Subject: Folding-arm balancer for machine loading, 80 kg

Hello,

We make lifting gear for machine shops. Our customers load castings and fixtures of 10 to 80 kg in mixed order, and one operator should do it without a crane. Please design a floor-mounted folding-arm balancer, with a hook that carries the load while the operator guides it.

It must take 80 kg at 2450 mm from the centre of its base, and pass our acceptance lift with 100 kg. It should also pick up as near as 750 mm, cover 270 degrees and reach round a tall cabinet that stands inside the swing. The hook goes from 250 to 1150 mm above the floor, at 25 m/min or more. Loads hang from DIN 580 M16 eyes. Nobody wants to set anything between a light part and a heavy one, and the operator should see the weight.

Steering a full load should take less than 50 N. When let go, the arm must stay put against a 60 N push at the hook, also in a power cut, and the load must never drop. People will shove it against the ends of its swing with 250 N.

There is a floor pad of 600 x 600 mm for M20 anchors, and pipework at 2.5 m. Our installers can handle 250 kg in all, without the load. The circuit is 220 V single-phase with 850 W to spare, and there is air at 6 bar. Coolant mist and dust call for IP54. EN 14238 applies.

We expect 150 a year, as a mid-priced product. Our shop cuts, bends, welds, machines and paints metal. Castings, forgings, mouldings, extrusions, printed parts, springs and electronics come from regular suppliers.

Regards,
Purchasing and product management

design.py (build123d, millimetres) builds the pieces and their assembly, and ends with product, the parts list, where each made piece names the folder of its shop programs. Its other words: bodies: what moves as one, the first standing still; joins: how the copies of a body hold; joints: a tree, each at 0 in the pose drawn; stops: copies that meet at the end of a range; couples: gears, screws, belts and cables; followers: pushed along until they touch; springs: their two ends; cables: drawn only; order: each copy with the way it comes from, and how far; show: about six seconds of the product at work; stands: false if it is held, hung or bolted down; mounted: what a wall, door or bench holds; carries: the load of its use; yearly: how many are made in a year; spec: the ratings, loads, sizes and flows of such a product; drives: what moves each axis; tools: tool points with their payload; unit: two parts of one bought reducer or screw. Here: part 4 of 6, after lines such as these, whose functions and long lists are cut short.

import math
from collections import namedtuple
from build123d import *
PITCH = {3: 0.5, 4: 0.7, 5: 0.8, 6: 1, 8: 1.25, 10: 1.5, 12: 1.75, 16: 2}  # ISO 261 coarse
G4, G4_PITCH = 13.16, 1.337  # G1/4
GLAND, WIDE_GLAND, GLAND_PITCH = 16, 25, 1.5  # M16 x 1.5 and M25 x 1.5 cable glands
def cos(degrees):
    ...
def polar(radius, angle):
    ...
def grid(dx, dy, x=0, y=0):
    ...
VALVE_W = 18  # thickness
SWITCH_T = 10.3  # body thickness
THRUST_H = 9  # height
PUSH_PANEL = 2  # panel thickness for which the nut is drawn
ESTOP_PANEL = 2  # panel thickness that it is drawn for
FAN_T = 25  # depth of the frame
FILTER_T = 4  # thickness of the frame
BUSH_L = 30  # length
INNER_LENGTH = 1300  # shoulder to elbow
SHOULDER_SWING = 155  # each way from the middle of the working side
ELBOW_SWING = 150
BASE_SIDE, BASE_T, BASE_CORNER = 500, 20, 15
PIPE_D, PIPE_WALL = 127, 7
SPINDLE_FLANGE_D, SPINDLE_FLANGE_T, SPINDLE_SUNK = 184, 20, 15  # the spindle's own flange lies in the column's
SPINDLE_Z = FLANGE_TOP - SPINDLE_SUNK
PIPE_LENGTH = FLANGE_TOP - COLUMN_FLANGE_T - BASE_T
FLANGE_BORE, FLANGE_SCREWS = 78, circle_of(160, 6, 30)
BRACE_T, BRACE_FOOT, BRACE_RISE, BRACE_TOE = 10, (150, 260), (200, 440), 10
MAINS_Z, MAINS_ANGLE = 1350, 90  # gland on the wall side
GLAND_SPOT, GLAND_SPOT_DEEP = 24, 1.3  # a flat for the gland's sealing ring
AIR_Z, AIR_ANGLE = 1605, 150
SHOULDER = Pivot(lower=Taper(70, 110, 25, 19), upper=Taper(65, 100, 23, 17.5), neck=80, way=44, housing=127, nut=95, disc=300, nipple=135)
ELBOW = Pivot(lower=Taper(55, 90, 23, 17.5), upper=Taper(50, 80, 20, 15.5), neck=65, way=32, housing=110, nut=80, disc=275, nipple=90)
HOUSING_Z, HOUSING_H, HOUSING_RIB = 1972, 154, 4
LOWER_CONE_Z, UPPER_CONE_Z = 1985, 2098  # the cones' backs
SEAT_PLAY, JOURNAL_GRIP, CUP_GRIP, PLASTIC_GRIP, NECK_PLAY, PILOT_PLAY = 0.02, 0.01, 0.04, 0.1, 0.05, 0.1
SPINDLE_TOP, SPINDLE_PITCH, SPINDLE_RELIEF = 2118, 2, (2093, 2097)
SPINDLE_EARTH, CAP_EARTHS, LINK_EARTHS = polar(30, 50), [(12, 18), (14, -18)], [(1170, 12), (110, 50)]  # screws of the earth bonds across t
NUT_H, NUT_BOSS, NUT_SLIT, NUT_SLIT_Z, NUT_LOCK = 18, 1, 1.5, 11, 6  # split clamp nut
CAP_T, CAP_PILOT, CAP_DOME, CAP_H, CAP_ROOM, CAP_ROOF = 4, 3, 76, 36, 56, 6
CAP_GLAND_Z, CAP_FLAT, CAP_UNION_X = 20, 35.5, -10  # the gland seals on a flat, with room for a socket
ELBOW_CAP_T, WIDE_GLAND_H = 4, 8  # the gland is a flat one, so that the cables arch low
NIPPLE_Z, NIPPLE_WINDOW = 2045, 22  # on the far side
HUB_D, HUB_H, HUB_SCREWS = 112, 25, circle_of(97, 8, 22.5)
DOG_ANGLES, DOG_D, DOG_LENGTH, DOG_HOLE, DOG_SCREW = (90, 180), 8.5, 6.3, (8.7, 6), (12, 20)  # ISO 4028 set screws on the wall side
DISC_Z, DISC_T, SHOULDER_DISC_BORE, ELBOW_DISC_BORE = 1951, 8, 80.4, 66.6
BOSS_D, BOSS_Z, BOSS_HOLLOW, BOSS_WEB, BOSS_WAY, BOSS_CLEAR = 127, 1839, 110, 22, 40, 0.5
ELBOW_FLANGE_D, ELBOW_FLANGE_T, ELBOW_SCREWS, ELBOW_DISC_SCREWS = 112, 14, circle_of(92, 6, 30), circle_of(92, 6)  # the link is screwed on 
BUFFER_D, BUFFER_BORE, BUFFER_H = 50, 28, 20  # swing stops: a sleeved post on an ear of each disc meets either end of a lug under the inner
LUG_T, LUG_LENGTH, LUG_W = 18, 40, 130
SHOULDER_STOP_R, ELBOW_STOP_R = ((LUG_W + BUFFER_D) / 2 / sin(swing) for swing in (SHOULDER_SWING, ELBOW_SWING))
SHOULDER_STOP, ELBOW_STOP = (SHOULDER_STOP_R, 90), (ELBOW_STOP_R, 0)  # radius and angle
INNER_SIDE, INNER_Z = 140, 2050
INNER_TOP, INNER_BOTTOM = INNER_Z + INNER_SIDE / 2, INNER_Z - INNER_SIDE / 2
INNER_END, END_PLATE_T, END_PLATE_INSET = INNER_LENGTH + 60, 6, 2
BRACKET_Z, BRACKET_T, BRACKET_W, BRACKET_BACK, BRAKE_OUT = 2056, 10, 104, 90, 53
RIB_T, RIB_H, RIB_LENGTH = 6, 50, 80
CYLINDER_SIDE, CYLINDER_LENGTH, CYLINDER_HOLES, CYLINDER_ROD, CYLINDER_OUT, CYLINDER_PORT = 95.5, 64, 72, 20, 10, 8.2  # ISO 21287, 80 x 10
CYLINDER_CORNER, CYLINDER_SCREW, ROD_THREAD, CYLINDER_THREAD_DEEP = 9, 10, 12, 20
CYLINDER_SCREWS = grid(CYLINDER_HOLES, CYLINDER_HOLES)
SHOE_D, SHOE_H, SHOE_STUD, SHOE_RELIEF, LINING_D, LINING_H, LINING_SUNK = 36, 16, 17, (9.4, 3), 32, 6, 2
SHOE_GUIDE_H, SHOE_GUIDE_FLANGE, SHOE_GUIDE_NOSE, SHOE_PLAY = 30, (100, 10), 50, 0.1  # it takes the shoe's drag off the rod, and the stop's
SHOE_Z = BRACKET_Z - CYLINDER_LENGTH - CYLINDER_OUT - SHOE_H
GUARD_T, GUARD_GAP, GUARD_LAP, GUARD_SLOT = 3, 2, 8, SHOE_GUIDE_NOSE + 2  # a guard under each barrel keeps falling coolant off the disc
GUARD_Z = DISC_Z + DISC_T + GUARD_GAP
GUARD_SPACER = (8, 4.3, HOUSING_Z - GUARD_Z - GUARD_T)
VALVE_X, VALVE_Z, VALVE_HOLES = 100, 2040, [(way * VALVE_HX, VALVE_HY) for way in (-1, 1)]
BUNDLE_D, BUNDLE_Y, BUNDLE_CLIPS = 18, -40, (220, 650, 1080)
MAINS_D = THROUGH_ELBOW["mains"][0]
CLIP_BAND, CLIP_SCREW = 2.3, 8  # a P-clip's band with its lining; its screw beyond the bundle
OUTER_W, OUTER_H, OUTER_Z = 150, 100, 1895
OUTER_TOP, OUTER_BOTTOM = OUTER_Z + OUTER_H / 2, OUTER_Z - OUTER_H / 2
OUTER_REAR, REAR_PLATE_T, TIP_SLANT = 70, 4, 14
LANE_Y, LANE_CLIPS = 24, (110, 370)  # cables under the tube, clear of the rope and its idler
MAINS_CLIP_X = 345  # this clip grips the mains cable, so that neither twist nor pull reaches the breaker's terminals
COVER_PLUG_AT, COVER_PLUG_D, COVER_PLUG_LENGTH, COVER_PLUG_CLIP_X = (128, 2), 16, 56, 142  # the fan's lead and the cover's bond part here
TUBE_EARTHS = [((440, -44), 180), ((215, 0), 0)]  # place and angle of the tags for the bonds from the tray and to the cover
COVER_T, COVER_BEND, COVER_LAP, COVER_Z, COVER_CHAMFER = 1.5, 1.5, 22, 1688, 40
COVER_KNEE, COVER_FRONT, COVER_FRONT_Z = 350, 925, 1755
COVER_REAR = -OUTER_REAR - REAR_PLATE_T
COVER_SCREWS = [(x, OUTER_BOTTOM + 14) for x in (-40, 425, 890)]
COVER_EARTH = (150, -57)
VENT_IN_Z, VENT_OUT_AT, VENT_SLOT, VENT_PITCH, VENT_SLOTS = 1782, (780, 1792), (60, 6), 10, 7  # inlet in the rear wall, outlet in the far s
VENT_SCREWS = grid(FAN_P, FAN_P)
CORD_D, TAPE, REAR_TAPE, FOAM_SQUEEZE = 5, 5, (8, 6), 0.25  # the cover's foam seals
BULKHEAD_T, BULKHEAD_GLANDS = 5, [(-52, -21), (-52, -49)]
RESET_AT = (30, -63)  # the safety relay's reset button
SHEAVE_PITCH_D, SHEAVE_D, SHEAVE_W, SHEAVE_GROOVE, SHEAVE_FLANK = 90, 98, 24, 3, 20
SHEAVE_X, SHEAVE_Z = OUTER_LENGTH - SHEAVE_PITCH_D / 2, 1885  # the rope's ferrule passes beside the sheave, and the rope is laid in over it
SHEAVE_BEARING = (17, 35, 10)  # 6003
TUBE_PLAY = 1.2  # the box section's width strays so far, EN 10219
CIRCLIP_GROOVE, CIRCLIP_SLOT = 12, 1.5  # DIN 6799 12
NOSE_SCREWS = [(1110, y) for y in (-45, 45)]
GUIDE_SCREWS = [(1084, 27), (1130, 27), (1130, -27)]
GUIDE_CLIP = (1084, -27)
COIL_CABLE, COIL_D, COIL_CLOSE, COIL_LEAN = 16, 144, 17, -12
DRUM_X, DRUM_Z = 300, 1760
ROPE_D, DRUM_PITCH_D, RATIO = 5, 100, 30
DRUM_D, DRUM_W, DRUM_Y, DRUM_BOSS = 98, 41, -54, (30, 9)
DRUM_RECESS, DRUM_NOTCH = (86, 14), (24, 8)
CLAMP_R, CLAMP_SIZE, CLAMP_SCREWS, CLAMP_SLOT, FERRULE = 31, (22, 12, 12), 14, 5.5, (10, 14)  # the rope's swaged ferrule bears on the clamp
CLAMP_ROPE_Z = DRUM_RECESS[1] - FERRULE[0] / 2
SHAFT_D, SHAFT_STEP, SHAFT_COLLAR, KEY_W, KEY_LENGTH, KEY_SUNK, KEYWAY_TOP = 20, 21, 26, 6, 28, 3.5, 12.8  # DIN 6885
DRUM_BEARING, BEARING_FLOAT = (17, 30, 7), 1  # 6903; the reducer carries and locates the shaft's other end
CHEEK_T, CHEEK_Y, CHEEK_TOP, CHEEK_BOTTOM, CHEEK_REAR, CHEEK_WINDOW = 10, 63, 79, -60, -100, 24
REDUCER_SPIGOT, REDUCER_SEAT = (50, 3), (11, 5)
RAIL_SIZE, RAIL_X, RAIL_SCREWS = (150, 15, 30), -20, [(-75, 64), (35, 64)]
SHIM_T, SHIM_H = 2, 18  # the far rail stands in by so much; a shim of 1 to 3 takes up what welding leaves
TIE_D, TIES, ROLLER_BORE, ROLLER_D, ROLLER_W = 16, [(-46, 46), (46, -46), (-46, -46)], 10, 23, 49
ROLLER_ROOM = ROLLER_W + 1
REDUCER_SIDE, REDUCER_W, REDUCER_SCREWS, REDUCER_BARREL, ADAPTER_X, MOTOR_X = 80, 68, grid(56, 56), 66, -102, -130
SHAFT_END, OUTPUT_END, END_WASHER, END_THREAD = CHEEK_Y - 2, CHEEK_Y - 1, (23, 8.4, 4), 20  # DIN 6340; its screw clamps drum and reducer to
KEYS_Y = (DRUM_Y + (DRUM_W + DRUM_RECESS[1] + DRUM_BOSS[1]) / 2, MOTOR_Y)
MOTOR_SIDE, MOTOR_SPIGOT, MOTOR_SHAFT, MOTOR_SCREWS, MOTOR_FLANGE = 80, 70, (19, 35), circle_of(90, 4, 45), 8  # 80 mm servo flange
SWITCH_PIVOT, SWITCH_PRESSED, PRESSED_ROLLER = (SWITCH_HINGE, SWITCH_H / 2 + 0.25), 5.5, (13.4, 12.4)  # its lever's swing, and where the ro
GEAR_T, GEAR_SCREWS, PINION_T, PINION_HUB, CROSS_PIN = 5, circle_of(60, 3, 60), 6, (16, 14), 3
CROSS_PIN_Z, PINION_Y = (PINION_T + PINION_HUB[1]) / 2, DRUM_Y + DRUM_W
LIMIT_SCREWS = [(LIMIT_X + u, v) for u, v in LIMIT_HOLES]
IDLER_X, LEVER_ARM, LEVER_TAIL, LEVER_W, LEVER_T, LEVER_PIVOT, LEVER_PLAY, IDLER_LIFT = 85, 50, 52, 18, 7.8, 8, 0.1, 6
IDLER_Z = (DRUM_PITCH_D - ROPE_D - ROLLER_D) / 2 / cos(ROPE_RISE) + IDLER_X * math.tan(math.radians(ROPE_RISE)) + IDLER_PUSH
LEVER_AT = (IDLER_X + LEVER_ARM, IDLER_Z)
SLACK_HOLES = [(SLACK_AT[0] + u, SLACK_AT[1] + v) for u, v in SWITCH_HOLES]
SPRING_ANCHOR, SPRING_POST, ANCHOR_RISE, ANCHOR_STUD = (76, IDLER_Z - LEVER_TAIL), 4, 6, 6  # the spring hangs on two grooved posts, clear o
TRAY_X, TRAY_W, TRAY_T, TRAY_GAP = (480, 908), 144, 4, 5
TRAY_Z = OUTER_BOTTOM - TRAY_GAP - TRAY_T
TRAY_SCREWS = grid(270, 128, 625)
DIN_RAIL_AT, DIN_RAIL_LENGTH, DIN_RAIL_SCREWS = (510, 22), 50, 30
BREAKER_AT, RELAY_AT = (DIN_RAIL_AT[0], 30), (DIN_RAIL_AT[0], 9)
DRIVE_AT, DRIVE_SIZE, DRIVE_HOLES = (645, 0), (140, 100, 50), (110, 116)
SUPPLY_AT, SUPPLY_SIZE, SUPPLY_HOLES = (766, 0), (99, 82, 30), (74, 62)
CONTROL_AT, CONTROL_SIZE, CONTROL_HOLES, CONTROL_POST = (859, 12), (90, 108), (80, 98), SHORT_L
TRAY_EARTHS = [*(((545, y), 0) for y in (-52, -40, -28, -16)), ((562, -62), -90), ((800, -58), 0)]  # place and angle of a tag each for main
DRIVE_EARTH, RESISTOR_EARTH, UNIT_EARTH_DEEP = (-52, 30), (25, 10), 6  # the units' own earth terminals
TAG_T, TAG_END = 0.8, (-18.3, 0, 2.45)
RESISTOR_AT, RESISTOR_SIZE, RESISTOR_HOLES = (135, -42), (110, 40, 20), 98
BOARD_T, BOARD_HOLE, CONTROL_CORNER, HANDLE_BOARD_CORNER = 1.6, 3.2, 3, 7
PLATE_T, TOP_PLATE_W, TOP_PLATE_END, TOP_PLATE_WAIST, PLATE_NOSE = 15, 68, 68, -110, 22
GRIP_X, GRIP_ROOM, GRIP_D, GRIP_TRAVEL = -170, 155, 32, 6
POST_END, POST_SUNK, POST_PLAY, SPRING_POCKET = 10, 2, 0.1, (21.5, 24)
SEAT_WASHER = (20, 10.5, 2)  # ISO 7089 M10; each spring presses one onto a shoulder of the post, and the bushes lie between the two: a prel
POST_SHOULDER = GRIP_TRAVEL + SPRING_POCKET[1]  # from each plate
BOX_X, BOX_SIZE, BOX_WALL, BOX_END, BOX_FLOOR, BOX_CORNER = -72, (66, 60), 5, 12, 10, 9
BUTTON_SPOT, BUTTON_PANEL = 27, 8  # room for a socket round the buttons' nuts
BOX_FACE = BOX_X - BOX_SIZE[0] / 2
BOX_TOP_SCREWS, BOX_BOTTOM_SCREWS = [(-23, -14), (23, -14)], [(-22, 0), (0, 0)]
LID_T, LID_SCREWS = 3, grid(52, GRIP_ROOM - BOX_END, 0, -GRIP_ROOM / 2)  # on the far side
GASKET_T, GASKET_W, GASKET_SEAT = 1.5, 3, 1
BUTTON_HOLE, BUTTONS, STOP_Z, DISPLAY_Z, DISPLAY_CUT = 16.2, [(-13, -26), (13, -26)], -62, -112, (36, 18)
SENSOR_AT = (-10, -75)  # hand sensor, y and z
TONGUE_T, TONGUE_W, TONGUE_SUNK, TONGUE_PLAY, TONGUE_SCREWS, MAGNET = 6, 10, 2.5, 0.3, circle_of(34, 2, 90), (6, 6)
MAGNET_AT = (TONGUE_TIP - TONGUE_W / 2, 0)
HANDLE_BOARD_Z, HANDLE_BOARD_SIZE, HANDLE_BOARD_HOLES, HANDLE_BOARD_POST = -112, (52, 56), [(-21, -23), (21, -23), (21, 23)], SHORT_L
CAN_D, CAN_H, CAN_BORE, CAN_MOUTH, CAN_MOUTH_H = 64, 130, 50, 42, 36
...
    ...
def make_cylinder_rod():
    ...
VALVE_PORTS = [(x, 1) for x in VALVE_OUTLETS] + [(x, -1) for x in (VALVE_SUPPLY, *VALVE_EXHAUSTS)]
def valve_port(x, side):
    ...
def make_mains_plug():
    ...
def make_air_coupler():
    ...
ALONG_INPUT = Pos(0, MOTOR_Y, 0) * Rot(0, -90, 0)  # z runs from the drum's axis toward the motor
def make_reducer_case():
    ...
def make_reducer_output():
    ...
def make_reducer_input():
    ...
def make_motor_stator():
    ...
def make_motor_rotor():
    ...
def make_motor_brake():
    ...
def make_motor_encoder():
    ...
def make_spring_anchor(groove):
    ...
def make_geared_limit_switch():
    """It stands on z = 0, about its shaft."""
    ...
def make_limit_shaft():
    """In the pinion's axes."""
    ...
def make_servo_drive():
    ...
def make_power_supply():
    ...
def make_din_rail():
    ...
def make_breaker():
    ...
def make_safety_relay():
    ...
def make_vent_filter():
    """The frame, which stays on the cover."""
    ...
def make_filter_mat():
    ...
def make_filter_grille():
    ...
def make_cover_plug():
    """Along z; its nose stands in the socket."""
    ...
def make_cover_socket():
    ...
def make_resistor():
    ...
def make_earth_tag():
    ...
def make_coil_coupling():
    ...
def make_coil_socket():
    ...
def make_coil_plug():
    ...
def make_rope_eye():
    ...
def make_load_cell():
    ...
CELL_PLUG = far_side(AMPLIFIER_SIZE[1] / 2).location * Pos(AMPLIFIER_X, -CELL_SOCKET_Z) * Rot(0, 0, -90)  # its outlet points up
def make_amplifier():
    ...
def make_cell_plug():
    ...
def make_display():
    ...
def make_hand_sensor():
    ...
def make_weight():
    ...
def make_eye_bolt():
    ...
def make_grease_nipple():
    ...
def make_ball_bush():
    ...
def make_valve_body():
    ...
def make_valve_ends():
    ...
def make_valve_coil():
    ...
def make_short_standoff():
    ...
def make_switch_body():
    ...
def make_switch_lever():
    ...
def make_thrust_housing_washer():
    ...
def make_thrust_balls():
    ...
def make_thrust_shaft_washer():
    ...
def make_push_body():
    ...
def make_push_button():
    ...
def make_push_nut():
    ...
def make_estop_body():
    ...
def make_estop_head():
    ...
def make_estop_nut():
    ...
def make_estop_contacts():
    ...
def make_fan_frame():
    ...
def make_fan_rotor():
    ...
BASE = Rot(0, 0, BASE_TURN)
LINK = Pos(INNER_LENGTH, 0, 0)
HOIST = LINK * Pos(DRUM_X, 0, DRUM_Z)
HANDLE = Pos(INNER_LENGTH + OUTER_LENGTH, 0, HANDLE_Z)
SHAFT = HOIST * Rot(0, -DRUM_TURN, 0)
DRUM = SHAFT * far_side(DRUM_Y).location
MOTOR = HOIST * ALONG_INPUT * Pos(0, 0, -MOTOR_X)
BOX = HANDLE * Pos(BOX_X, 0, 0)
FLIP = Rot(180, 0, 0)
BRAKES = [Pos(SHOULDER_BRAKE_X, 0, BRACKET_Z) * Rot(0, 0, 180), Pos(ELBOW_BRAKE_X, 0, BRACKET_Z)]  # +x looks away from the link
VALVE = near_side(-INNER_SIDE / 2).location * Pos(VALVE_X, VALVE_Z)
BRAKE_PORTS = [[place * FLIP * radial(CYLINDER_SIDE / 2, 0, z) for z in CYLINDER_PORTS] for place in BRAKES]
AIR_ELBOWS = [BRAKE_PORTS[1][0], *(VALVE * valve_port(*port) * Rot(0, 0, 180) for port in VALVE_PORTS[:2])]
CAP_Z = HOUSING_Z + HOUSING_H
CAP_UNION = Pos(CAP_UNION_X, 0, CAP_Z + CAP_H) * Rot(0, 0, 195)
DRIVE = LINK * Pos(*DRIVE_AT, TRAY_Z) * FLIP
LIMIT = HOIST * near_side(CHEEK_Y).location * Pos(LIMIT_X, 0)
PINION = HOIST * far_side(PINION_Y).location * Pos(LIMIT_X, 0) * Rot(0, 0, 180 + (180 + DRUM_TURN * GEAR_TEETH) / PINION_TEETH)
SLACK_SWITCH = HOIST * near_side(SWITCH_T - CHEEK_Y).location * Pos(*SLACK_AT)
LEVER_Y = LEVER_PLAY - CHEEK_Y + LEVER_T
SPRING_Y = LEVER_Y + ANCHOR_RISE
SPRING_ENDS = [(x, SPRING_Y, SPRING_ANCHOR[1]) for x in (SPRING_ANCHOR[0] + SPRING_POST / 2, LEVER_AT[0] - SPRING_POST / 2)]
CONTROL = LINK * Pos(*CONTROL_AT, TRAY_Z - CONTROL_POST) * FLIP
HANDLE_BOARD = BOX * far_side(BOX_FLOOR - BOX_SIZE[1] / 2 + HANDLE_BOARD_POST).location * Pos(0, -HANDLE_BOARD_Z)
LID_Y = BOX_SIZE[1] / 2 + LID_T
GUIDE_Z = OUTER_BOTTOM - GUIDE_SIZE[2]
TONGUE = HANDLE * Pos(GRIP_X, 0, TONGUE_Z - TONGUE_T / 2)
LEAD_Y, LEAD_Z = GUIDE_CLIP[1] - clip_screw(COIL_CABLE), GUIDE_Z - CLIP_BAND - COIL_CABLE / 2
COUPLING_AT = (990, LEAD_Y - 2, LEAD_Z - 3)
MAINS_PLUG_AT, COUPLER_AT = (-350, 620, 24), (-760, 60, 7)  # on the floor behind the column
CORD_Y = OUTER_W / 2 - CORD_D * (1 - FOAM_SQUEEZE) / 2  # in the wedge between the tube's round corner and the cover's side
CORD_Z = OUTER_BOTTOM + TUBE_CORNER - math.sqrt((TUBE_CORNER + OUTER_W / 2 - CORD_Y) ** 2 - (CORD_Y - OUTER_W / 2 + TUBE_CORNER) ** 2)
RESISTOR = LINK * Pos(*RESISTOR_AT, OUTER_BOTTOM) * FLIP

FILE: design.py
TAGS = [*(LINK * Pos(*place, z) * Rot(0, 0, angle) * FLIP for z, earths in ((TRAY_Z, TRAY_EARTHS), (OUTER_BOTTOM, TUBE_EARTHS)) for place, angle in earths),  # 1 to 6 on the tray, 7 and 8 on the outer tube
        DRIVE * Pos(*DRIVE_EARTH, DRIVE_SIZE[2]), RESISTOR * near_side(-RESISTOR_SIZE[1] / 2).location * Pos(*RESISTOR_EARTH) * Rot(0, 0, 180),  # 9 and 10
        Pos(*LINK_EARTHS[0], INNER_TOP) * Rot(0, 0, 180), Pos(*LINK_EARTHS[1], INNER_TOP),  # 11 and 12 on the inner link
        Pos(*CAP_EARTHS[1], CAP_Z + CAP_H) * Rot(0, 0, 225), Pos(*CAP_EARTHS[0], CAP_Z + CAP_H - CAP_ROOF) * FLIP,  # 13 on the shoulder's cap, 14 under it
        BASE * Pos(*SPINDLE_EARTH, SPINDLE_Z) * Rot(0, 0, 85) * FLIP, LINK * Pos(*COVER_EARTH, COVER_Z + COVER_T) * Rot(0, 0, 180)]  # 15 in the column, 16 in the cover
VENTS = [LINK * Pos(0, 0, COVER_Z) * REAR_WALL.location * FLIP, LINK * far_side(OUTER_W / 2 + COVER_T).location * Pos(VENT_OUT_AT[0], -VENT_OUT_AT[1])]  # inlet and outlet, looking out
FAN = VENTS[0] * Pos(0, 0, -COVER_T - FAN_T) * Rot(0, 0, 180)  # it blows inward
COVER_PLUG = LINK * Pos(*COVER_PLUG_AT, OUTER_BOTTOM - CLIP_BAND - COVER_PLUG_D / 2) * Rot(0, 90, 0)
GRIP_ENDS = [HANDLE * Pos(GRIP_X, 0, -POST_SHOULDER), HANDLE * Pos(GRIP_X, 0, POST_SHOULDER - GRIP_ROOM) * FLIP]  # the post's shoulders, looking at the plates
RESET = LINK * Plane.YZ.offset(COVER_FRONT).location * Pos(0, OUTER_BOTTOM) * Pos(*RESET_AT)
HOOK = HANDLE * near_side(0).location * Pos(0, HOOK_Z)  # in the plate's middle
LATCH = HOOK * Pos(*LATCH_AT)
LATCH_SPRING = LATCH * FLIP * Pos(0, 0, HOOK_T / 2 + LATCH_WIRE / 2 + PILOT_PLAY)
STEM = HANDLE * Pos(0, 0, CUP_Z - STEM_GAP)


def on(frame, plane, points):
    return [frame * plane.location * Pos(*p) for p in points]


def on_top(frame, z, points):
    return on(frame, Plane.XY.offset(z), points)


def on_under(frame, z, points):
    return on(frame, underside(z), flipped(points))


def on_near(frame, y, points):
    return on(frame, near_side(y), points)


def on_far(frame, y, points):
    return on(frame, far_side(y), flipped(points))


if __name__ == "__main__":
    HERE = Location()
    brace, lug, rail = make_brace(), make_stop_lug(), make_hoist_rail()
    shoe, lining, spacer, tie_bar, roller = make_brake_shoe(), make_brake_lining(), make_sheave_spacer(), make_tie_bar(), make_rope_roller()
    cylinder_body, cylinder_rod, gland, nipple, silencer, key = make_cylinder_body(), make_cylinder_rod(), make_gland(), make_grease_nipple(), make_silencer(), make_key()
    air_elbow, air_tee, air_union = make_air_fitting([0]), make_air_fitting([90, -90]), make_air_fitting([0], G4, 20)
    bundle_clip, coil_clip = make_p_clip(BUNDLE_D), make_p_clip(COIL_CABLE)
    clevis_pin, e_clip, button, button_cap, button_nut = make_clevis_pin(CLEVIS_PIN, CLEVIS_D, (14, 3), 8, 1.05), make_e_clip(8, 16, 1), make_push_body(), make_push_button(), make_push_nut()
    buffer, stop_post, dog_screw, shoe_guide = make_ring(BUFFER_D, BUFFER_BORE, BUFFER_H), make_stop_post(), make_dog_screw(*DOG_SCREW), make_shoe_guide()
    earth_tag, earth_screw, cord, vent_filter, small_nut = make_earth_tag(), make_earth_screw(), make_cover_cord(), make_vent_filter(), make_small_nut()
    sheave_outer, sheave_inner = make_bearing_outer(SHEAVE_BEARING, 22.8), make_bearing_inner(SHEAVE_BEARING, 22.8)
    filter_mat, filter_grille, ball_bush, spring_seat = make_filter_mat(), make_filter_grille(), make_ball_bush(), make_ring(*SEAT_WASHER)
    board_post, tray_spacer, latch_spacer, guard_spacer = make_short_standoff(), make_ring(10, 5.3, TRAY_GAP), make_ring(*LATCH_SPACER), make_ring(*GUARD_SPACER)
    cap = {size: make_cap_screw(*size) for size in [(3, 6), (3, 12), (3, 25), (4, 6), (4, 8), (4, 10), (4, 20), (4, 25), (5, 16), (5, 20), (5, 25), (5, 30), (6, 16), (6, 25), (10, 25), (10, 35), (12, 35)]}
    sunk = {size: make_sunk_screw(*size) for size in [(4, 10), (4, 12), (4, 16), (4, 35), (6, 20), (8, 20), (10, 25)]}
    dome = {size: make_button_screw(*size) for size in [(3, 6), (3, 10), (3, 14), (5, 8), (5, 12), (8, 20)]}
    nose_screw = make_tapping_screw(4.2, 16)

    (shoulder_lower, shoulder_upper), (elbow_lower, elbow_upper) = ((frame * Pos(0, 0, LOWER_CONE_Z + pivot.lower.width) * FLIP, frame * Pos(0, 0, UPPER_CONE_Z - pivot.upper.width))
                                                                    for frame, pivot in ((HERE, SHOULDER), (LINK, ELBOW)))
    guides = [place * Pos(0, 0, -CYLINDER_LENGTH - SHOE_GUIDE_FLANGE[1]) for place in BRAKES]
    stops = on_top(BASE, DISC_Z + DISC_T, [polar(*SHOULDER_STOP)]) + on_top(LINK, DISC_Z + DISC_T, [polar(*ELBOW_STOP)])
    lugs = [-SHOULDER_STOP_R * cos(SHOULDER_SWING), INNER_LENGTH + ELBOW_STOP_R * cos(ELBOW_SWING)]
    drum_bearing = on_near(HOIST, -CHEEK_Y, [(0, 0)])[0]
    shaft_end = SHAFT * far_side(OUTPUT_END).location
    sheave_bearings = on_far(LINK, -SHEAVE_W / 2, [(SHEAVE_X, SHEAVE_Z)]) + on_near(LINK, SHEAVE_W / 2, [(SHEAVE_X, SHEAVE_Z)])
    pressed = Pos(*SWITCH_PIVOT) * Rot(0, 0, -SWITCH_PRESSED) * Pos(*SWITCH_PIVOT).inverse()
    pins = on_far(HANDLE, -CLEVIS_D / 2, [(0, ROPE_PIN_Z), (0, HOOK_PIN_Z)])
    buttons = on_near(BOX, -BOX_SIZE[1] / 2, BUTTONS)
    panels = [*((place, BUTTON_PANEL) for place in buttons), (RESET, BULKHEAD_T)]
    stop_button = on_far(BOX, LID_Y, [(0, STOP_Z)])[0]
    thrust = HANDLE * Pos(0, 0, CUP_Z + CUP_FLOOR)

    assembly = Compound(children=[
        BASE * make_base_plate(),  # Base plate-1
        BASE * Pos(0, 0, BASE_T) * make_column_pipe(),  # Column pipe-1
        *[BASE * Rot(0, 0, 45 + 90 * k) * Pos(0, BRACE_T / 2, BASE_T) * Rot(90, 0, 0) * brace for k in range(4)],  # Brace
        BASE * Pos(0, 0, BASE_T + PIPE_LENGTH) * make_column_flange(),  # Column flange-1
        BASE * Pos(0, 0, SPINDLE_Z) * make_shoulder_spindle(),  # Shoulder spindle-1
        *[place * cap[12, 35] for place in on_top(BASE, SPINDLE_Z + SPINDLE_FLANGE_T, FLANGE_SCREWS)],  # Flange screw
        BASE * Pos(0, 0, DISC_Z - HUB_H) * make_disc_hub(),  # Disc hub-1
        *[BASE * place * Pos(0, 0, DOG_SCREW[1] - DOG_HOLE[1]) * dog_screw for place in dog_places(SHOULDER.neck, DISC_Z - HUB_H / 2)],  # Hub set screw
        BASE * Pos(0, 0, DISC_Z) * make_shoulder_disc(),  # Shoulder disc-1
        *[place * sunk[6, 20] for place in on_top(BASE, DISC_Z + DISC_T, HUB_SCREWS)],  # Disc screw
        *[place * buffer for place in stops],  # Buffer
        *[place * stop_post for place in stops],  # Stop post
        shoulder_lower * make_taper_cup(SHOULDER.lower),  # Shoulder bearing cup-1
        shoulder_upper * make_taper_cup(SHOULDER.upper),  # Shoulder upper bearing cup-1
        shoulder_lower * make_taper_cone(SHOULDER.lower),  # Shoulder bearing cone-1
        shoulder_upper * make_taper_cone(SHOULDER.upper),  # Shoulder upper bearing cone-1
        Pos(0, 0, HOUSING_Z) * make_seal(SHOULDER),  # Shoulder seal-1
        Pos(0, 0, UPPER_CONE_Z) * make_shoulder_nut(),  # Shoulder nut-1
        *[frame * Pos(nut_circle(pivot), 0, UPPER_CONE_Z + NUT_H) * cap[6, 16] for frame, pivot in ((HERE, SHOULDER), (LINK, ELBOW))],  # Nut lock screw
        BASE * radial(PIPE_D / 2 - GLAND_SPOT_DEEP, MAINS_ANGLE, MAINS_Z) * gland,  # Cable gland-1
        BASE * radial(PIPE_D / 2, AIR_ANGLE, AIR_Z) * air_union,  # Air union-1
        Pos(*MAINS_PLUG_AT) * Rot(-90, 0, 0) * make_mains_plug(),  # Mains plug-1
        Pos(*COUPLER_AT) * Rot(0, -90, 0) * make_air_coupler(),  # Air coupler-1
        Pos(0, 0, INNER_Z) * make_inner_tube(),  # Inner tube-1
        Pos(0, 0, HOUSING_Z) * make_shoulder_housing(),  # Shoulder housing-1
        LINK * Pos(0, 0, HOUSING_Z) * make_elbow_housing(),  # Elbow housing-1
        Pos(INNER_END, 0, INNER_Z) * Rot(0, 90, 0) * make_end_plate(),  # End plate-1
        BRAKES[0] * make_shoulder_bracket(),  # Shoulder bracket-1
        BRAKES[1] * make_elbow_bracket(),  # Elbow bracket-1
        BRAKES[1] * Pos(-BRAKE_OUT, RIB_T / 2, BRACKET_T) * Rot(90, 0, 0) * make_brake_rib(),  # Brake rib-1
        *[Pos(x, 0, INNER_BOTTOM - LUG_T) * lug for x in lugs],  # Stop lug
        *[frame * radial(pivot.housing / 2, pivot.nipple, NIPPLE_Z) * nipple for frame, pivot in ((HERE, SHOULDER), (LINK, ELBOW))],  # Grease nipple
        Pos(0, 0, CAP_Z) * make_shoulder_cap(),  # Shoulder cap-1
        LINK * Pos(0, 0, CAP_Z) * make_elbow_cap(),  # Elbow cap-1
        *[place * cap[4, 10] for place in on_top(HERE, CAP_Z + CAP_T, cap_screws(SHOULDER)) + on_top(LINK, CAP_Z + ELBOW_CAP_T, cap_screws(ELBOW))],  # Cap screw
        radial(CAP_FLAT, 0, CAP_Z + CAP_GLAND_Z) * gland,  # Cable gland-2
        CAP_UNION * air_union,  # Air union-2
        LINK * Pos(0, 0, CAP_Z + ELBOW_CAP_T) * make_wide_gland(),  # Elbow gland-1
        *[place * FLIP * cylinder_body for place in BRAKES],  # Brake cylinder
        *[place * FLIP * cylinder_rod for place in BRAKES],  # Brake rod
        *[place * Pos(0, 0, SHOE_Z - BRACKET_Z) * shoe for place in BRAKES],  # Brake shoe
        *[place * Pos(0, 0, SHOE_Z + LINING_SUNK - LINING_H - BRACKET_Z) * lining for place in BRAKES],  # Brake lining
        *[place * cap[10, 25] for frame in BRAKES for place in on_top(frame, BRACKET_T, CYLINDER_SCREWS)],  # Cylinder screw
        *[place * shoe_guide for place in guides],  # Shoe guide
        *[place * sunk[10, 25] for frame in guides for place in on_under(frame, 0, CYLINDER_SCREWS)],  # Shoe guide screw
        Pos(0, 0, GUARD_Z) * Rot(0, 0, 180) * make_shoulder_guard(),  # Shoulder guard-1
        LINK * Pos(0, 0, GUARD_Z) * make_elbow_guard(),  # Elbow guard-1
        *[place * guard_spacer for frame, pivot in ((HERE, SHOULDER), (LINK, ELBOW)) for place in on_top(frame, GUARD_Z + GUARD_T, cap_screws(pivot))],  # Guard spacer
        *[place * sunk[4, 16] for frame, pivot in ((HERE, SHOULDER), (LINK, ELBOW)) for place in on_under(frame, GUARD_Z, cap_screws(pivot))],  # Guard screw
        BRAKE_PORTS[0][0] * air_tee,  # Air tee-1
        *[place * air_elbow for place in AIR_ELBOWS],  # Air elbow
        VALVE * make_valve_body(),  # Brake valve-1
        VALVE * make_valve_ends(),  # Valve ends-1
        VALVE * make_valve_coil(),  # Valve coil-1
        *[place * silencer for place in (BRAKE_PORTS[0][1], BRAKE_PORTS[1][1], VALVE * valve_port(*VALVE_PORTS[2]))],  # Silencer
        *[place * cap[3, 25] for place in on_top(VALVE, VALVE_W, VALVE_HOLES)],  # Valve screw
        *[Pos(x, BUNDLE_Y, INNER_TOP) * Rot(0, 0, 90) * bundle_clip for x in BUNDLE_CLIPS],  # Bundle clip
        *[LINK * Pos(x, LANE_Y, OUTER_BOTTOM) * Rot(0, 0, 90) * FLIP * bundle_clip for x in LANE_CLIPS],  # Bundle clip
        LINK * Pos(MAINS_CLIP_X, LANE_Y, OUTER_BOTTOM) * Rot(0, 0, 90) * FLIP * make_p_clip(MAINS_D),  # Mains clip-1
        LINK * Pos(COVER_PLUG_CLIP_X, COVER_PLUG_AT[1], OUTER_BOTTOM) * Rot(0, 0, -90) * FLIP * make_p_clip(COVER_PLUG_D),  # Socket clip-1
        COVER_PLUG * make_cover_socket(),  # Cover socket-1
        COVER_PLUG * make_cover_plug(),  # Cover plug-1
        *[place * dome[5, 8] for place in on_top(HERE, INNER_TOP + 1.6, BUNDLE_SCREWS) + on_under(LINK, OUTER_BOTTOM - 1.6, LANE_SCREWS)],  # Clip screw
        LINK * Pos(0, 0, OUTER_Z) * make_outer_tube(),  # Outer tube-1
        LINK * Pos(0, 0, BOSS_Z) * make_elbow_boss(),  # Elbow boss-1
        LINK * Pos(-OUTER_REAR, 0, OUTER_Z) * Rot(0, -90, 90) * make_rear_plate(),  # Rear plate-1
        LINK * Plane.YZ.offset(COVER_FRONT - BULKHEAD_T).location * Pos(0, OUTER_BOTTOM) * make_bulkhead(),  # Bulkhead-1
        *[LINK * Pos(DRUM_X + RAIL_X, way * (CHEEK_Y - RAIL_SIZE[1] / 2 - shim), OUTER_BOTTOM - RAIL_SIZE[2] / 2) * rail for way, shim in ((-1, 0), (1, SHIM_T))],  # Hoist rail
        on_near(HOIST, CHEEK_Y, [(RAIL_X, RAIL_SCREWS[0][1])])[0] * make_hoist_shim(),  # Hoist shim-1
        LINK * Pos(0, 0, DISC_Z) * make_elbow_spindle(),  # Elbow spindle-1
        LINK * Pos(0, 0, DISC_Z) * make_elbow_disc(),  # Elbow disc-1
        *[place * cap[10, 35] for place in on_under(LINK, BOSS_Z + BOSS_FLOOR - BOSS_WEB, ELBOW_SCREWS)],  # Spindle screw
        *[place * sunk[8, 20] for place in on_top(LINK, DISC_Z + DISC_T, ELBOW_DISC_SCREWS)],  # Elbow disc screw
        elbow_lower * make_taper_cup(ELBOW.lower),  # Elbow bearing cup-1
        elbow_upper * make_taper_cup(ELBOW.upper),  # Elbow upper bearing cup-1
        elbow_lower * make_taper_cone(ELBOW.lower),  # Elbow bearing cone-1
        elbow_upper * make_taper_cone(ELBOW.upper),  # Elbow upper bearing cone-1
        LINK * Pos(0, 0, HOUSING_Z) * make_seal(ELBOW),  # Elbow seal-1
        LINK * Pos(0, 0, UPPER_CONE_Z) * make_elbow_nut(),  # Elbow nut-1
        on_near(LINK, -OUTER_W / 2, [(0, OUTER_BOTTOM)])[0] * make_cover_side(),  # Cover side-1
        on_near(LINK, OUTER_W / 2 + COVER_T, [(0, OUTER_BOTTOM)])[0] * make_far_cover_side(),  # Far cover side-1
        LINK * Pos(0, 0, COVER_Z) * make_cover_belly(),  # Cover belly-1
        *[vent * vent_filter for vent in VENTS],  # Vent filter
        *[vent * Pos(0, 0, FILTER_T) * filter_mat for vent in VENTS],  # Filter mat
        *[vent * filter_grille for vent in VENTS],  # Filter grille
        FAN * make_fan_frame(),  # Fan-1
        FAN * make_fan_rotor(),  # Fan rotor-1
        *[place * sunk[4, 35] for place in on_top(VENTS[0], FILTER_T, VENT_SCREWS)],  # Fan screw
        *[place * sunk[4, 10] for place in on_top(VENTS[1], FILTER_T, VENT_SCREWS)],  # Vent screw
        *[place * small_nut for vent, fan in zip(VENTS, (FAN_T, 0)) for place in on_under(vent, -COVER_T - fan, VENT_SCREWS)],  # Vent nut
        *[LINK * Pos(CORD_X, way * CORD_Y, CORD_Z) * cord for way in (-1, 1)],  # Cover cord
        LINK * Pos(COVER_REAR + COVER_T, 0, OUTER_BOTTOM + FOAM_SQUEEZE * REAR_TAPE[1]) * make_rear_tape(),  # Rear tape-1
        LINK * Plane.YZ.offset(COVER_FRONT - BULKHEAD_T).location * Pos(0, OUTER_BOTTOM) * make_front_tape(),  # Front tape-1
        *[place * dome[5, 8] for place in on_near(LINK, -OUTER_W / 2 - COVER_T, COVER_SCREWS) + on_far(LINK, OUTER_W / 2 + COVER_T, COVER_SCREWS)],  # Cover screw
        on_far(LINK, 0, [(SHEAVE_X, SHEAVE_Z)])[0] * make_sheave(),  # Sheave-1
        *[place * sheave_outer for place in sheave_bearings],  # Sheave bearing outer
        *[place * sheave_inner for place in sheave_bearings],  # Sheave bearing inner
        *[place * spacer for place in on_near(LINK, -SHEAVE_W / 2, [(SHEAVE_X, SHEAVE_Z)]) + on_far(LINK, SHEAVE_W / 2, [(SHEAVE_X, SHEAVE_Z)])],  # Sheave spacer
        on_far(LINK, -OUTER_W / 2, [(SHEAVE_X, SHEAVE_Z)])[0] * make_sheave_pin(),  # Sheave pin-1
        on_far(LINK, OUTER_W / 2 + TUBE_PLAY + 0.1, [(SHEAVE_X, SHEAVE_Z)])[0] * make_e_clip(CIRCLIP_GROOVE, 23, 1.3),  # Circlip-1
        LINK * Pos(0, 0, OUTER_Z) * make_nose_cap(),  # Nose cap-1
        *[place * nose_screw for place in on_top(LINK, OUTER_TOP, NOSE_SCREWS)],  # Nose screw
        LINK * Pos(0, 0, OUTER_BOTTOM) * make_rope_guide(),  # Rope guide-1
        *[place * cap[5, 25] for place in on_under(LINK, GUIDE_Z, GUIDE_SCREWS)],  # Guide screw
        on_under(LINK, GUIDE_Z - 1.6, [GUIDE_CLIP])[0] * cap[5, 30],  # Long guide screw-1
        LINK * Pos(GUIDE_CLIP[0], LEAD_Y, GUIDE_Z) * FLIP * Rot(0, 0, -90) * coil_clip,  # Coil clip-1
        *[place * gland for place in on(LINK * Pos(0, 0, OUTER_BOTTOM), Plane.YZ.offset(COVER_FRONT), BULKHEAD_GLANDS)],  # Cable gland
        LINK * Pos(*COUPLING_AT) * Rot(0, 90, 0) * make_coil_coupling(),  # Coil coupling-1
        HOIST * near_side(-CHEEK_Y).location * make_near_cheek(),  # Near cheek-1
        HOIST * near_side(CHEEK_Y + CHEEK_T).location * make_far_cheek(),  # Far cheek-1
        *[place * sunk[10, 25] for place in on_near(HOIST, -CHEEK_Y - CHEEK_T, RAIL_SCREWS) + on_far(HOIST, CHEEK_Y + CHEEK_T, RAIL_SCREWS)],  # Hoist screw
        *[place * tie_bar for place in on_far(HOIST, -CHEEK_Y, TIES)],  # Tie bar
        *[place * sunk[6, 20] for place in on_near(HOIST, -CHEEK_Y - CHEEK_T, TIES) + on_far(HOIST, CHEEK_Y + CHEEK_T, TIES)],  # Cheek screw
        *[place * cap[6, 16] for place in on_far(HOIST, CHEEK_Y + CHEEK_T - REDUCER_SEAT[1], REDUCER_SCREWS)],  # Reducer screw
        *[place * roller for place in on_far(HOIST, 0.5 - CHEEK_Y, TIES[1:]) + on_far(HOIST, LEVER_Y + 0.5, [(IDLER_X, IDLER_Z)])],  # Rope roller
        drum_bearing * make_bearing_outer(DRUM_BEARING, 21.2),  # Drum bearing outer-1
        drum_bearing * make_bearing_inner(DRUM_BEARING, 21.2),  # Drum bearing inner-1
        SHAFT * far_side(0).location * make_drum_shaft(),  # Drum shaft-1
        *[SHAFT * Plane.YZ.offset(SHAFT_D / 2 - KEY_SUNK).location * Pos(y, 0) * key for y in KEYS_Y],  # Key
        DRUM * make_drum(),  # Drum-1
        DRUM * Pos(CLAMP_R, 0, DRUM_RECESS[1]) * FLIP * make_rope_clamp(),  # Rope clamp-1
        *[place * cap[4, 20] for place in on_under(DRUM, DRUM_RECESS[1] - CLAMP_SIZE[2], CLAMP_HOLES)],  # Clamp screw
        on_near(DRUM, -CLAMP_SIZE[1] / 2, [(CLAMP_R, CLAMP_ROPE_Z)])[0] * make_ring(FERRULE[0], ROPE_D, FERRULE[1]),  # Rope ferrule-1
        DRUM * Pos(0, 0, DRUM_W) * make_drum_gear(),  # Drum gear-1
        *[place * sunk[4, 12] for place in on_top(DRUM, DRUM_W + GEAR_T, GEAR_SCREWS)],  # Gear screw
        shaft_end * make_ring(*END_WASHER),  # End washer-1
        shaft_end * Pos(0, 0, END_WASHER[2]) * dome[8, 20],  # End screw-1
        HOIST * make_reducer_case(),  # Reducer case-1
        SHAFT * make_reducer_output(),  # Reducer output-1
        HOIST * ALONG_INPUT * make_reducer_input(),  # Reducer input-1
        MOTOR * make_motor_stator(),  # Motor stator-1
        MOTOR * make_motor_rotor(),  # Motor rotor-1
        MOTOR * make_motor_brake(),  # Motor brake-1
        MOTOR * make_motor_encoder(),  # Motor encoder-1
        *[place * cap[5, 20] for place in on_top(MOTOR, MOTOR_FLANGE, MOTOR_SCREWS)],  # Motor screw
        LIMIT * make_geared_limit_switch(),  # Geared limit switch-1
        PINION * make_limit_shaft(),  # Limit shaft-1
        PINION * make_limit_pinion(),  # Limit pinion-1
        PINION * radial(0, 0, CROSS_PIN_Z) * make_spring_pin(CROSS_PIN, PINION_HUB[0]),  # Pinion pin-1
        *[place * sunk[4, 16] for place in on_far(HOIST, CHEEK_Y + CHEEK_T, LIMIT_SCREWS)],  # Limit screw
        SLACK_SWITCH * make_switch_body(),  # Limit switch-1
        SLACK_SWITCH * pressed * make_switch_lever(),  # Switch lever-1
        *[place * dome[3, 14] for place in on_far(HOIST, SWITCH_T - CHEEK_Y, SLACK_HOLES)],  # Switch screw
        on_near(HOIST, LEVER_Y, [LEVER_AT])[0] * make_slack_lever(),  # Slack lever-1
        on_far(HOIST, -CHEEK_Y, [LEVER_AT])[0] * make_shoulder_screw(LEVER_PIVOT, LEVER_T + 2 * LEVER_PLAY, 6, 11, 13, 5.5),  # Lever screw-1
        on_far(HOIST, LEVER_Y, [(IDLER_X, IDLER_Z)])[0] * make_shoulder_screw(ROLLER_BORE, ROLLER_ROOM, 8, 13, 16, 7),  # Idler screw-1
        on_far(HOIST, -CHEEK_Y, [SPRING_ANCHOR])[0] * make_spring_anchor(round(SPRING_Y + CHEEK_Y)),  # Spring anchor-1
        on_far(HOIST, LEVER_Y, [(LEVER_AT[0], SPRING_ANCHOR[1])])[0] * make_spring_anchor(ANCHOR_RISE),  # Lever anchor-1
        HOIST * Pos(*SPRING_ENDS[0]) * Rot(0, 90, 0) * make_slack_spring(),  # Slack spring-1

        LINK * Pos(0, 0, TRAY_Z) * make_tray(),  # Tray-1
        *[place * tray_spacer for place in on_top(LINK, TRAY_Z + TRAY_T, TRAY_SCREWS)],  # Tray spacer
        *[place * cap[5, 16] for place in on_under(LINK, TRAY_Z, TRAY_SCREWS)],  # Tray screw
        on_under(LINK, TRAY_Z, [DIN_RAIL_AT])[0] * make_din_rail(),  # DIN rail-1
        on_under(LINK, TRAY_Z, [BREAKER_AT])[0] * make_breaker(),  # Breaker-1
        on_under(LINK, TRAY_Z, [RELAY_AT])[0] * make_safety_relay(),  # Safety relay-1
        DRIVE * make_servo_drive(),  # Servo drive-1
        on_under(LINK, TRAY_Z, [SUPPLY_AT])[0] * Rot(0, 0, 90) * make_power_supply(),  # Power supply-1
        *[place * dome[3, 6] for place in on_top(LINK, TRAY_Z + TRAY_T, SUPPLY_SCREWS)],  # Supply screw
        RESISTOR * make_resistor(),  # Braking resistor-1
        *[place * cap[4, 6] for place in on_under(LINK, TRAY_Z - 1, DIN_RAIL_HOLES) + on_under(LINK, OUTER_BOTTOM - 2, RESISTOR_SCREWS)],  # Unit screw
        *[place * cap[4, 8] for place in on_under(LINK, TRAY_Z - 3, DRIVE_SCREWS)],  # Drive screw
        *[place * earth_tag for place in TAGS],  # Earth tag
        *[place * Pos(0, 0, TAG_T) * earth_screw for place in TAGS[:-1]],  # Earth screw
        TAGS[-1] * Pos(0, 0, -COVER_T) * make_earth_stud(),  # Earth stud-1
        TAGS[-1] * Pos(0, 0, TAG_T) * make_earth_nut(),  # Earth nut-1
        *[place * board_post for place in on_under(LINK, TRAY_Z, CONTROL_SCREWS)],  # Board post
        CONTROL * make_control_board(),  # Control board-1
        *[place * cap[3, 6] for place in on_top(CONTROL, BOARD_T, grid(*CONTROL_HOLES)) + on_top(HANDLE_BOARD, BOARD_T, HANDLE_BOARD_HOLES)],  # Board screw
        HANDLE * make_top_plate(),  # Top plate-1
        HANDLE * Pos(0, 0, PLATE_T) * FLIP * make_rope_socket(),  # Rope socket-1
        HANDLE * Pos(0, 0, ROPE_PIN_Z) * make_rope_eye(),  # Rope eye-1
        *[place * clevis_pin for place in pins],  # Clevis pin
        *[place * Pos(0, 0, CLEVIS_D + 0.22) * e_clip for place in pins],  # E-clip
        HANDLE * make_load_cell(),  # Load cell-1
        HANDLE * make_load_housing(),  # Load housing-1
        HANDLE * make_amplifier(),  # Amplifier-1
        HANDLE * CELL_PLUG * make_cell_plug(),  # Cell plug-1
        *[place * cap[4, 25] for place in on_top(HANDLE, PLATE_T, CAN_SCREWS + AMPLIFIER_SCREWS)],  # Housing screw
        HANDLE * Pos(0, 0, CUP_Z + CUP_H) * make_swivel_cap(),  # Swivel cap-1
        HANDLE * Pos(0, 0, -CELL_H - JAM_NUT[1]) * make_nut(STUD, *JAM_NUT),  # Jam nut-1
        HANDLE * Pos(0, 0, CUP_Z) * make_swivel_cup(),  # Swivel cup-1
        HANDLE * Pos(0, 0, CUP_Z) * make_ring(SWIVEL_BUSH + CUP_GRIP, STUD, CUP_FLOOR),  # Swivel bush-1
        thrust * make_thrust_housing_washer(),  # Thrust housing washer-1
        thrust * make_thrust_balls(),  # Thrust balls-1
        thrust * make_thrust_shaft_washer(),  # Thrust shaft washer-1
        thrust * Pos(0, 0, THRUST_H) * make_castle_nut(),  # Swivel nut-1
        STEM * radial(0, 90, STEM_PIN_Z) * make_spring_pin(STEM_PIN, CASTLE[0]),  # Swivel pin-1
        HANDLE * radial(CAN_D / 2, 90, CUP_Z + CUP_KEY_Z) * sunk[4, 16],  # Cup screw-1
        STEM * make_hook_stem(),  # Hook stem-1
        HOOK * Pos(0, 0, -HOOK_T / 2) * make_hook(),  # Hook-1
        LATCH * Rot(0, 0, LATCH_SHUT) * make_hook_latch(),  # Hook latch-1
        LATCH_SPRING * make_latch_spring(),  # Latch spring-1
        *[LATCH * side * Pos(0, 0, HOOK_T / 2) * latch_spacer for side in (HERE, FLIP)],  # Latch spacer
        LATCH * FLIP * Pos(0, 0, -LATCH_W / 2) * make_clevis_pin(LATCH_PIN, LATCH_W, (8, 1.5), 4, 0.75),  # Latch pin-1
        LATCH * FLIP * Pos(0, 0, LATCH_W / 2 + 0.22) * make_e_clip(4, 9, 0.7),  # Latch clip-1
        HOOK * Pos(*LATCH_PEG_AT, (HOOK_T - LATCH_PEG[1]) / 2) * make_spring_pin(*LATCH_PEG),  # Latch peg-1
        HANDLE * Pos(0, 0, EYE_Z - EYE_RISE) * make_eye_bolt(),  # Eye bolt-1
        HANDLE * Pos(0, 0, EYE_Z - EYE_RISE) * make_weight(),  # Test weight-1
        HANDLE * Pos(GRIP_X, 0, -GRIP_ROOM - POST_SUNK) * make_grip_post(),  # Grip post-1
        HANDLE * Pos(GRIP_X, 0, GRIP_TRAVEL - GRIP_ROOM) * make_grip(),  # Grip-1
        *[place * Pos(0, 0, -BUSH_L) * ball_bush for place in GRIP_ENDS],  # Ball bush
        *[place * spring_seat for place in GRIP_ENDS],  # Spring seat
        GRIP_ENDS[0] * Pos(0, 0, SEAT_WASHER[2]) * make_grip_spring(),  # Grip spring-1
        GRIP_ENDS[1] * Pos(0, 0, SEAT_WASHER[2]) * make_lower_grip_spring(),  # Lower grip spring-1
        TONGUE * make_grip_tongue(),  # Grip tongue-1
        *[place * cap[3, 12] for place in on_under(TONGUE, 0, TONGUE_SCREWS)],  # Tongue screw
        TONGUE * Pos(*MAGNET_AT) * make_magnet(),  # Magnet-1
        HANDLE * Pos(0, 0, -GRIP_ROOM) * make_bottom_plate(),  # Bottom plate-1
        *[place * cap[6, 25] for place in on_top(HANDLE, PLATE_T, [(GRIP_X, 0)]) + on_under(HANDLE, -GRIP_ROOM - PLATE_T, [(GRIP_X, 0)])],  # Post screw
        BOX * make_control_box(),  # Control box-1
        *[place * cap[5, 25] for place in on_top(BOX, PLATE_T, BOX_TOP_SCREWS) + on_under(BOX, -GRIP_ROOM - PLATE_T, BOX_BOTTOM_SCREWS)],  # Box screw
        on_far(BOX, BOX_SIZE[1] / 2 - GASKET_SEAT, [(0, -GRIP_ROOM / 2)])[0] * make_lid_gasket(),  # Lid gasket-1
        BOX * far_side(BOX_SIZE[1] / 2).location * make_box_lid(),  # Box lid-1
        *[place * dome[3, 10] for place in on_far(BOX, LID_Y, LID_SCREWS)],  # Lid screw
        *[place * board_post for place in on_far(BOX, BOX_FLOOR - BOX_SIZE[1] / 2, BOX_POSTS)],  # Board post
        HANDLE_BOARD * make_handle_board(),  # Handle board-1
        *[place * button for place, _ in panels],  # Push button
        *[place * button_cap for place, _ in panels],  # Button cap
        *[place * Pos(0, 0, PUSH_PANEL - panel) * button_nut for place, panel in panels],  # Button nut
        stop_button * make_estop_body(),  # Emergency stop-1
        stop_button * make_estop_head(),  # Emergency stop head-1
        stop_button * Pos(0, 0, ESTOP_PANEL - LID_T) * make_estop_nut(),  # Emergency stop nut-1
        stop_button * make_estop_contacts(),  # Emergency stop contacts-1
        on_far(BOX, LID_Y, [(0, DISPLAY_Z)])[0] * make_display(),  # Display-1
        HANDLE * Pos(BOX_FACE, *SENSOR_AT) * Rot(0, -90, 0) * make_hand_sensor(),  # Hand sensor-1
        BOX * Pos(0, 0, PLATE_T) * make_coil_socket(),  # Coil socket-1
        BOX * Pos(0, 0, PLATE_T) * Rot(0, 0, 90) * make_coil_plug(),  # Coil plug-1
        HANDLE * Pos(COIL_D / 2, 0, PLATE_T) * Rot(0, 0, 180) * coil_clip,  # Coil clip-2
        HANDLE * Pos(*COIL_CLIP, PLATE_T + 1.6) * dome[5, 12],  # Retainer screw-1
    ])


# ======== The product

YELLOW, BLACK, STEEL, ZINC = "#f7d40f paint", "black plastic", "blackened steel", "zinc steel"
S235, S355, CRMO, C45, DC01, AL, POM = "mild steel S235", "structural steel S355", "alloy steel 42CrMo4", "steel C45", "steel DC01", "aluminium 6061-T6", "acetal (POM)"


def at(frame, *point):
    return [round(v, 3) for v in (frame * Pos(*point)).position]


def toward(frame, *way):
    return [round(v, 4) for v in (frame * Pos(*way)).position - frame.position]


def thread(d, pitch, start, end, male=False):
    return {"male": male, "d": d, "pitch": pitch, "from": list(start), "to": list(end)}


def tapped(d, frames, deep, pitch=None):
    return [thread(d, pitch or PITCH[d], at(frame, 0, 0, 0), at(frame, 0, 0, -deep)) for frame in frames]


def stud(d, pitch, start, end):
    return [thread(d, pitch, (0, 0, start), (0, 0, end), True)]


def bore(d, pitch, start, end):
    return [thread(d, pitch, (0, 0, start), (0, 0, end))]


def made(name, material, finish, threads=None):
    return name, {"folder": name.lower().replace(" ", "_"), "material": material, "finish": finish} | ({"threads": threads} if threads else {})


def unit(name, bought, material, finish, grams, threads=None, **more):
    return name, {"bought": bought, "material": material, "finish": finish, "grams": grams} | ({"threads": threads} if threads else {}) | more


def standard(name, bought, **more):
    return name, {"bought": bought} | more


def shoulder_screw(name, d, length, m, reach, grams):
    return unit(name, f"shoulder screw {d} x {length}, M{m}, ISO 7379, 12.9", "alloy steel", STEEL, grams, stud(m, PITCH[m], 0, -reach))


def spring_pin(name, d, length):
    return unit(name, f"slotted spring pin ISO 8752 {d} x {length}, heavy duty", "spring steel", STEEL, round(0.0037 * d * d * length, 1), flexible=True)


def each(name, *numbers):
    """Copies by name: 1 to n, or first to last."""
    first, last = ((1, 1) if not numbers else (1, *numbers) if len(numbers) == 1 else numbers)
    return [f"{name}-{k}" for k in range(first, last + 1)]


def ones(*names):
    return [name if name[-1].isdigit() or name[0] == "@" else f"{name}-1" for name in names]


O = Location()
SHOULDER_BEARING, ELBOW_BEARING = "taper roller bearing 32014, 70 x 110 x 25", "taper roller bearing 32011, 55 x 90 x 23"
SHOULDER_UPPER, ELBOW_UPPER = "taper roller bearing 32013, 65 x 100 x 23", "taper roller bearing 32010, 50 x 80 x 20"
CYLINDER = "compact air cylinder 80 x 10, single-acting with return spring, inside thread M12"
SOLENOID_VALVE = "pneumatic solenoid valve 3/2, G1/8, 24 V DC, open at rest"
REDUCER = "right-angle planetary reducer 30:1, size 80, hollow shaft 20, 90 N m, 180 N m in an emergency stop"
SERVO = "AC servo motor 220 V 750 W, 3000 rpm, 2.4 N m, 80 mm flange, with 24 V spring-applied holding brake of 4 N m and multi-turn absolute encoder"
MICROSWITCH = "lever microswitch V3, roller lever 25 mm, 5 A 250 V, sealed to IP67"
GEARED_SWITCH = "geared cam limit switch 1:15, 4 adjustable cams with positively opening contacts, 3 A 250 V, shaft 8, IP65"
FAN_FILTER = "fan filter 80 x 80, frame with snap-on grille, IP54"
COVER_CONNECTOR = "in-line connector 16 mm, 2 poles and earth, 10 A, keyed and latching, earth mates first"
AXIAL_FAN = "axial fan 80 x 80 x 25 with closed corners, 24 V, 64 m3/h"
THRUST = "thrust ball bearing 51101, 12 x 26 x 9"
EMERGENCY = "emergency stop button 16 mm, 30 mm head, twist release, 2 NC"
BUTTON = "panel push button 16 mm, momentary, flush, 3 A"
CONNECTOR = "circular connector M23, 9 poles, 8 A, keyed, panel socket M20 x 1.5 with angled plug"

pieces = dict([
    made("Base plate", S235, YELLOW), made("Column pipe", S355, YELLOW), made("Brace", S235, YELLOW), made("Column flange", S355, YELLOW),
    made("Shoulder spindle", CRMO, STEEL, stud(SHOULDER.upper.seat, SPINDLE_PITCH, SPINDLE_TOP - SPINDLE_Z, SPINDLE_RELIEF[1] - SPINDLE_Z)),
    made("Elbow spindle", CRMO, STEEL, stud(ELBOW.upper.seat, SPINDLE_PITCH, SPINDLE_TOP - DISC_Z, SPINDLE_RELIEF[1] - DISC_Z)),
    made("Shoulder nut", C45, STEEL, bore(SHOULDER.upper.seat, SPINDLE_PITCH, 0, NUT_H)), made("Elbow nut", C45, STEEL, bore(ELBOW.upper.seat, SPINDLE_PITCH, 0, NUT_H)),
    made("Disc hub", S235, YELLOW), made("Shoulder disc", S355, "#6f6c66 steel"), made("Elbow disc", S355, "#4a443c steel"),
    made("Inner tube", S355, YELLOW), made("Shoulder housing", S355, YELLOW), made("Elbow housing", S355, YELLOW), made("End plate", S235, YELLOW),
    made("Shoulder bracket", S235, YELLOW), made("Elbow bracket", S235, YELLOW), made("Brake rib", S235, YELLOW), made("Stop lug", S235, YELLOW), made("Stop post", S355, "#4a443c steel"),
    made("Shoulder cap", AL, YELLOW), made("Elbow cap", S235, YELLOW, bore(WIDE_GLAND, GLAND_PITCH, ELBOW_CAP_T, 0)),
    made("Brake shoe", C45, STEEL, stud(ROD_THREAD, PITCH[ROD_THREAD], SHOE_H + SHOE_STUD, SHOE_H + SHOE_RELIEF[1])),
    made("Shoe guide", AL, "aluminium"), made("Shoulder guard", "aluminium 5052-H32", "aluminium"), made("Elbow guard", "aluminium 5052-H32", "aluminium"),
    made("Outer tube", S355, YELLOW), made("Elbow boss", S355, YELLOW), made("Rear plate", S235, YELLOW), made("Bulkhead", S235, YELLOW), made("Hoist rail", S235, YELLOW), made("Hoist shim", DC01, ZINC),
    made("Cover side", DC01, YELLOW), made("Cover belly", DC01, YELLOW), made("Nose cap", "PA12", "#3c3a38 plastic"), made("Rope guide", POM, BLACK),
    made("Sheave", POM, "white plastic"), made("Sheave pin", C45, ZINC), made("Sheave spacer", AL, "aluminium"),
    made("Near cheek", S235, ZINC), made("Far cheek", S235, ZINC), made("Tie bar", C45, ZINC), made("Rope roller", POM, "white plastic"),
    made("Drum", C45, STEEL), made("Drum shaft", CRMO, STEEL), made("Rope clamp", S235, ZINC), made("Drum gear", S235, STEEL), made("Limit pinion", POM, "white plastic"), made("Slack lever", S235, ZINC),
    made("Slack spring", "stainless steel 304", "stainless steel"), made("Tray", S235, ZINC), made("Control board", "FR4", "green"), made("Handle board", "FR4", "green"),
    made("Top plate", AL, "#2a2a32 anodised aluminium"), made("Bottom plate", AL, "#2a2a32 anodised aluminium"), made("Control box", AL, "aluminium"),
    made("Box lid", "aluminium 5052-H32", "aluminium"), made("Lid gasket", "foam", "black rubber"), made("Load housing", AL, "aluminium"), made("Grip", POM, BLACK), made("Grip post", "hardened shaft steel", "ground steel"),
    made("Grip tongue", AL, "#2a2a32 anodised aluminium"), made("Grip spring", "stainless steel 304", "stainless steel"), made("Lower grip spring", "stainless steel 304", "stainless steel"),
    made("Rope socket", CRMO, ZINC, stud(STUD, PITCH[STUD], PLATE_T + STUD_LENGTH, PLATE_T - 4)),
    made("Hook stem", CRMO, ZINC, stud(STEM_THREAD, PITCH[STEM_THREAD], STEM_LENGTH, STEM_SEAT + STEM_RELIEF[1])),
    made("Swivel cup", C45, ZINC, bore(CUP_THREAD, CUP_PITCH, CUP_H, CUP_H - CUP_CAP_IN - 1)),
    made("Swivel cap", C45, ZINC, stud(CUP_THREAD, CUP_PITCH, -CUP_CAP_IN, -2.5) + stud(STUD, PITCH[STUD], CUP_CAP_T + CAP_STUD, CUP_CAP_T + CAP_RUN_OUT)),
    made("Hook", S355, "#77787c paint"), made("Hook latch", "stainless steel 304", "stainless steel"), made("Latch spring", "stainless spring steel 301", "stainless steel"),
    made("Far cover side", DC01, YELLOW),
    unit("Latch pin", "clevis pin 5 x 24 with groove for DIN 6799 4", "steel", ZINC, 4), standard("Latch clip", "DIN6799 4"), unit("Latch spacer", "spacer sleeve 5.3 x 8 x 6, aluminium", "aluminium", "aluminium", 1),
    spring_pin("Latch peg", *LATCH_PEG), spring_pin("Pinion pin", CROSS_PIN, PINION_HUB[0]), spring_pin("Swivel pin", STEM_PIN, CASTLE[0]),
    unit("Brake lining", "moulded friction pad 32 x 6, friction 0.45 on dry steel, asbestos-free", "bakelite", "#3a2e24 plastic", 9),
    unit("Shoulder bearing cup", SHOULDER_BEARING, "bearing steel 100Cr6", "ground steel", 270), unit("Shoulder bearing cone", SHOULDER_BEARING, "bearing steel 100Cr6", "ground steel", 570),
    unit("Elbow bearing cup", ELBOW_BEARING, "bearing steel 100Cr6", "ground steel", 180), unit("Elbow bearing cone", ELBOW_BEARING, "bearing steel 100Cr6", "ground steel", 380),
    unit("Shoulder upper bearing cup", SHOULDER_UPPER, "bearing steel 100Cr6", "ground steel", 200), unit("Shoulder upper bearing cone", SHOULDER_UPPER, "bearing steel 100Cr6", "ground steel", 430),
    unit("Elbow upper bearing cup", ELBOW_UPPER, "bearing steel 100Cr6", "ground steel", 120), unit("Elbow upper bearing cone", ELBOW_UPPER, "bearing steel 100Cr6", "ground steel", 250),
    unit("Shoulder seal", "rotary shaft seal 80 x 110 x 10, type A, nbr", "rubber NBR", "black rubber", 70), unit("Elbow seal", "rotary shaft seal 65 x 90 x 10, type A, nbr", "rubber NBR", "black rubber", 50),
    unit("Grease nipple", "grease nipple M6, DIN 71412 A, straight", "steel", ZINC, 3, stud(6, 1, 0, -5.5)),
    unit("Buffer", "polyurethane buffer bush 50 x 28 x 20, 90 Shore A", "rubber", "black rubber", 32),  # cast polyurethane
    unit("Hub set screw", "set screw with dog point M12 x 20, ISO 4028, 45H", "alloy steel", STEEL, 11, stud(DOG_SCREW[0], PITCH[DOG_SCREW[0]], 0, DOG_LENGTH - DOG_SCREW[1])),
    unit("Cover cord", "closed-cell EPDM foam cord 5 mm, 985 long", "foam", "black rubber", 8),
    unit("Rear tape", "self-adhesive closed-cell EPDM foam tape 8 x 6, 150 long", "foam", "black rubber", 1), unit("Front tape", "self-adhesive closed-cell EPDM foam tape 5 x 5, 330 long", "foam", "black rubber", 1),
    unit("Cable gland", "cable gland M16 x 1.5, cable 5 to 10 mm, nylon, IP68", "PA6", BLACK, 8, stud(GLAND, GLAND_PITCH, 0, -8)),
    unit("Elbow gland", "flat multi-cable gland M25 x 1.5 with strain relief, for cables of 9, 5 and 2.5 mm, nylon, IP66", "PA6", BLACK, 10, stud(WIDE_GLAND, GLAND_PITCH, 0, -8)),
    unit("Fan", AXIAL_FAN, "PBT-GF30", BLACK, 43.5), unit("Fan rotor", AXIAL_FAN, "PBT-GF30", BLACK, 30),
    unit("Vent filter", FAN_FILTER, "PA6", BLACK, 9), unit("Filter grille", FAN_FILTER, "PA6", BLACK, 9, flexible=True), unit("Filter mat", "filter mat G3, 82 x 82 x 4", "foam", "grey plastic", 1),
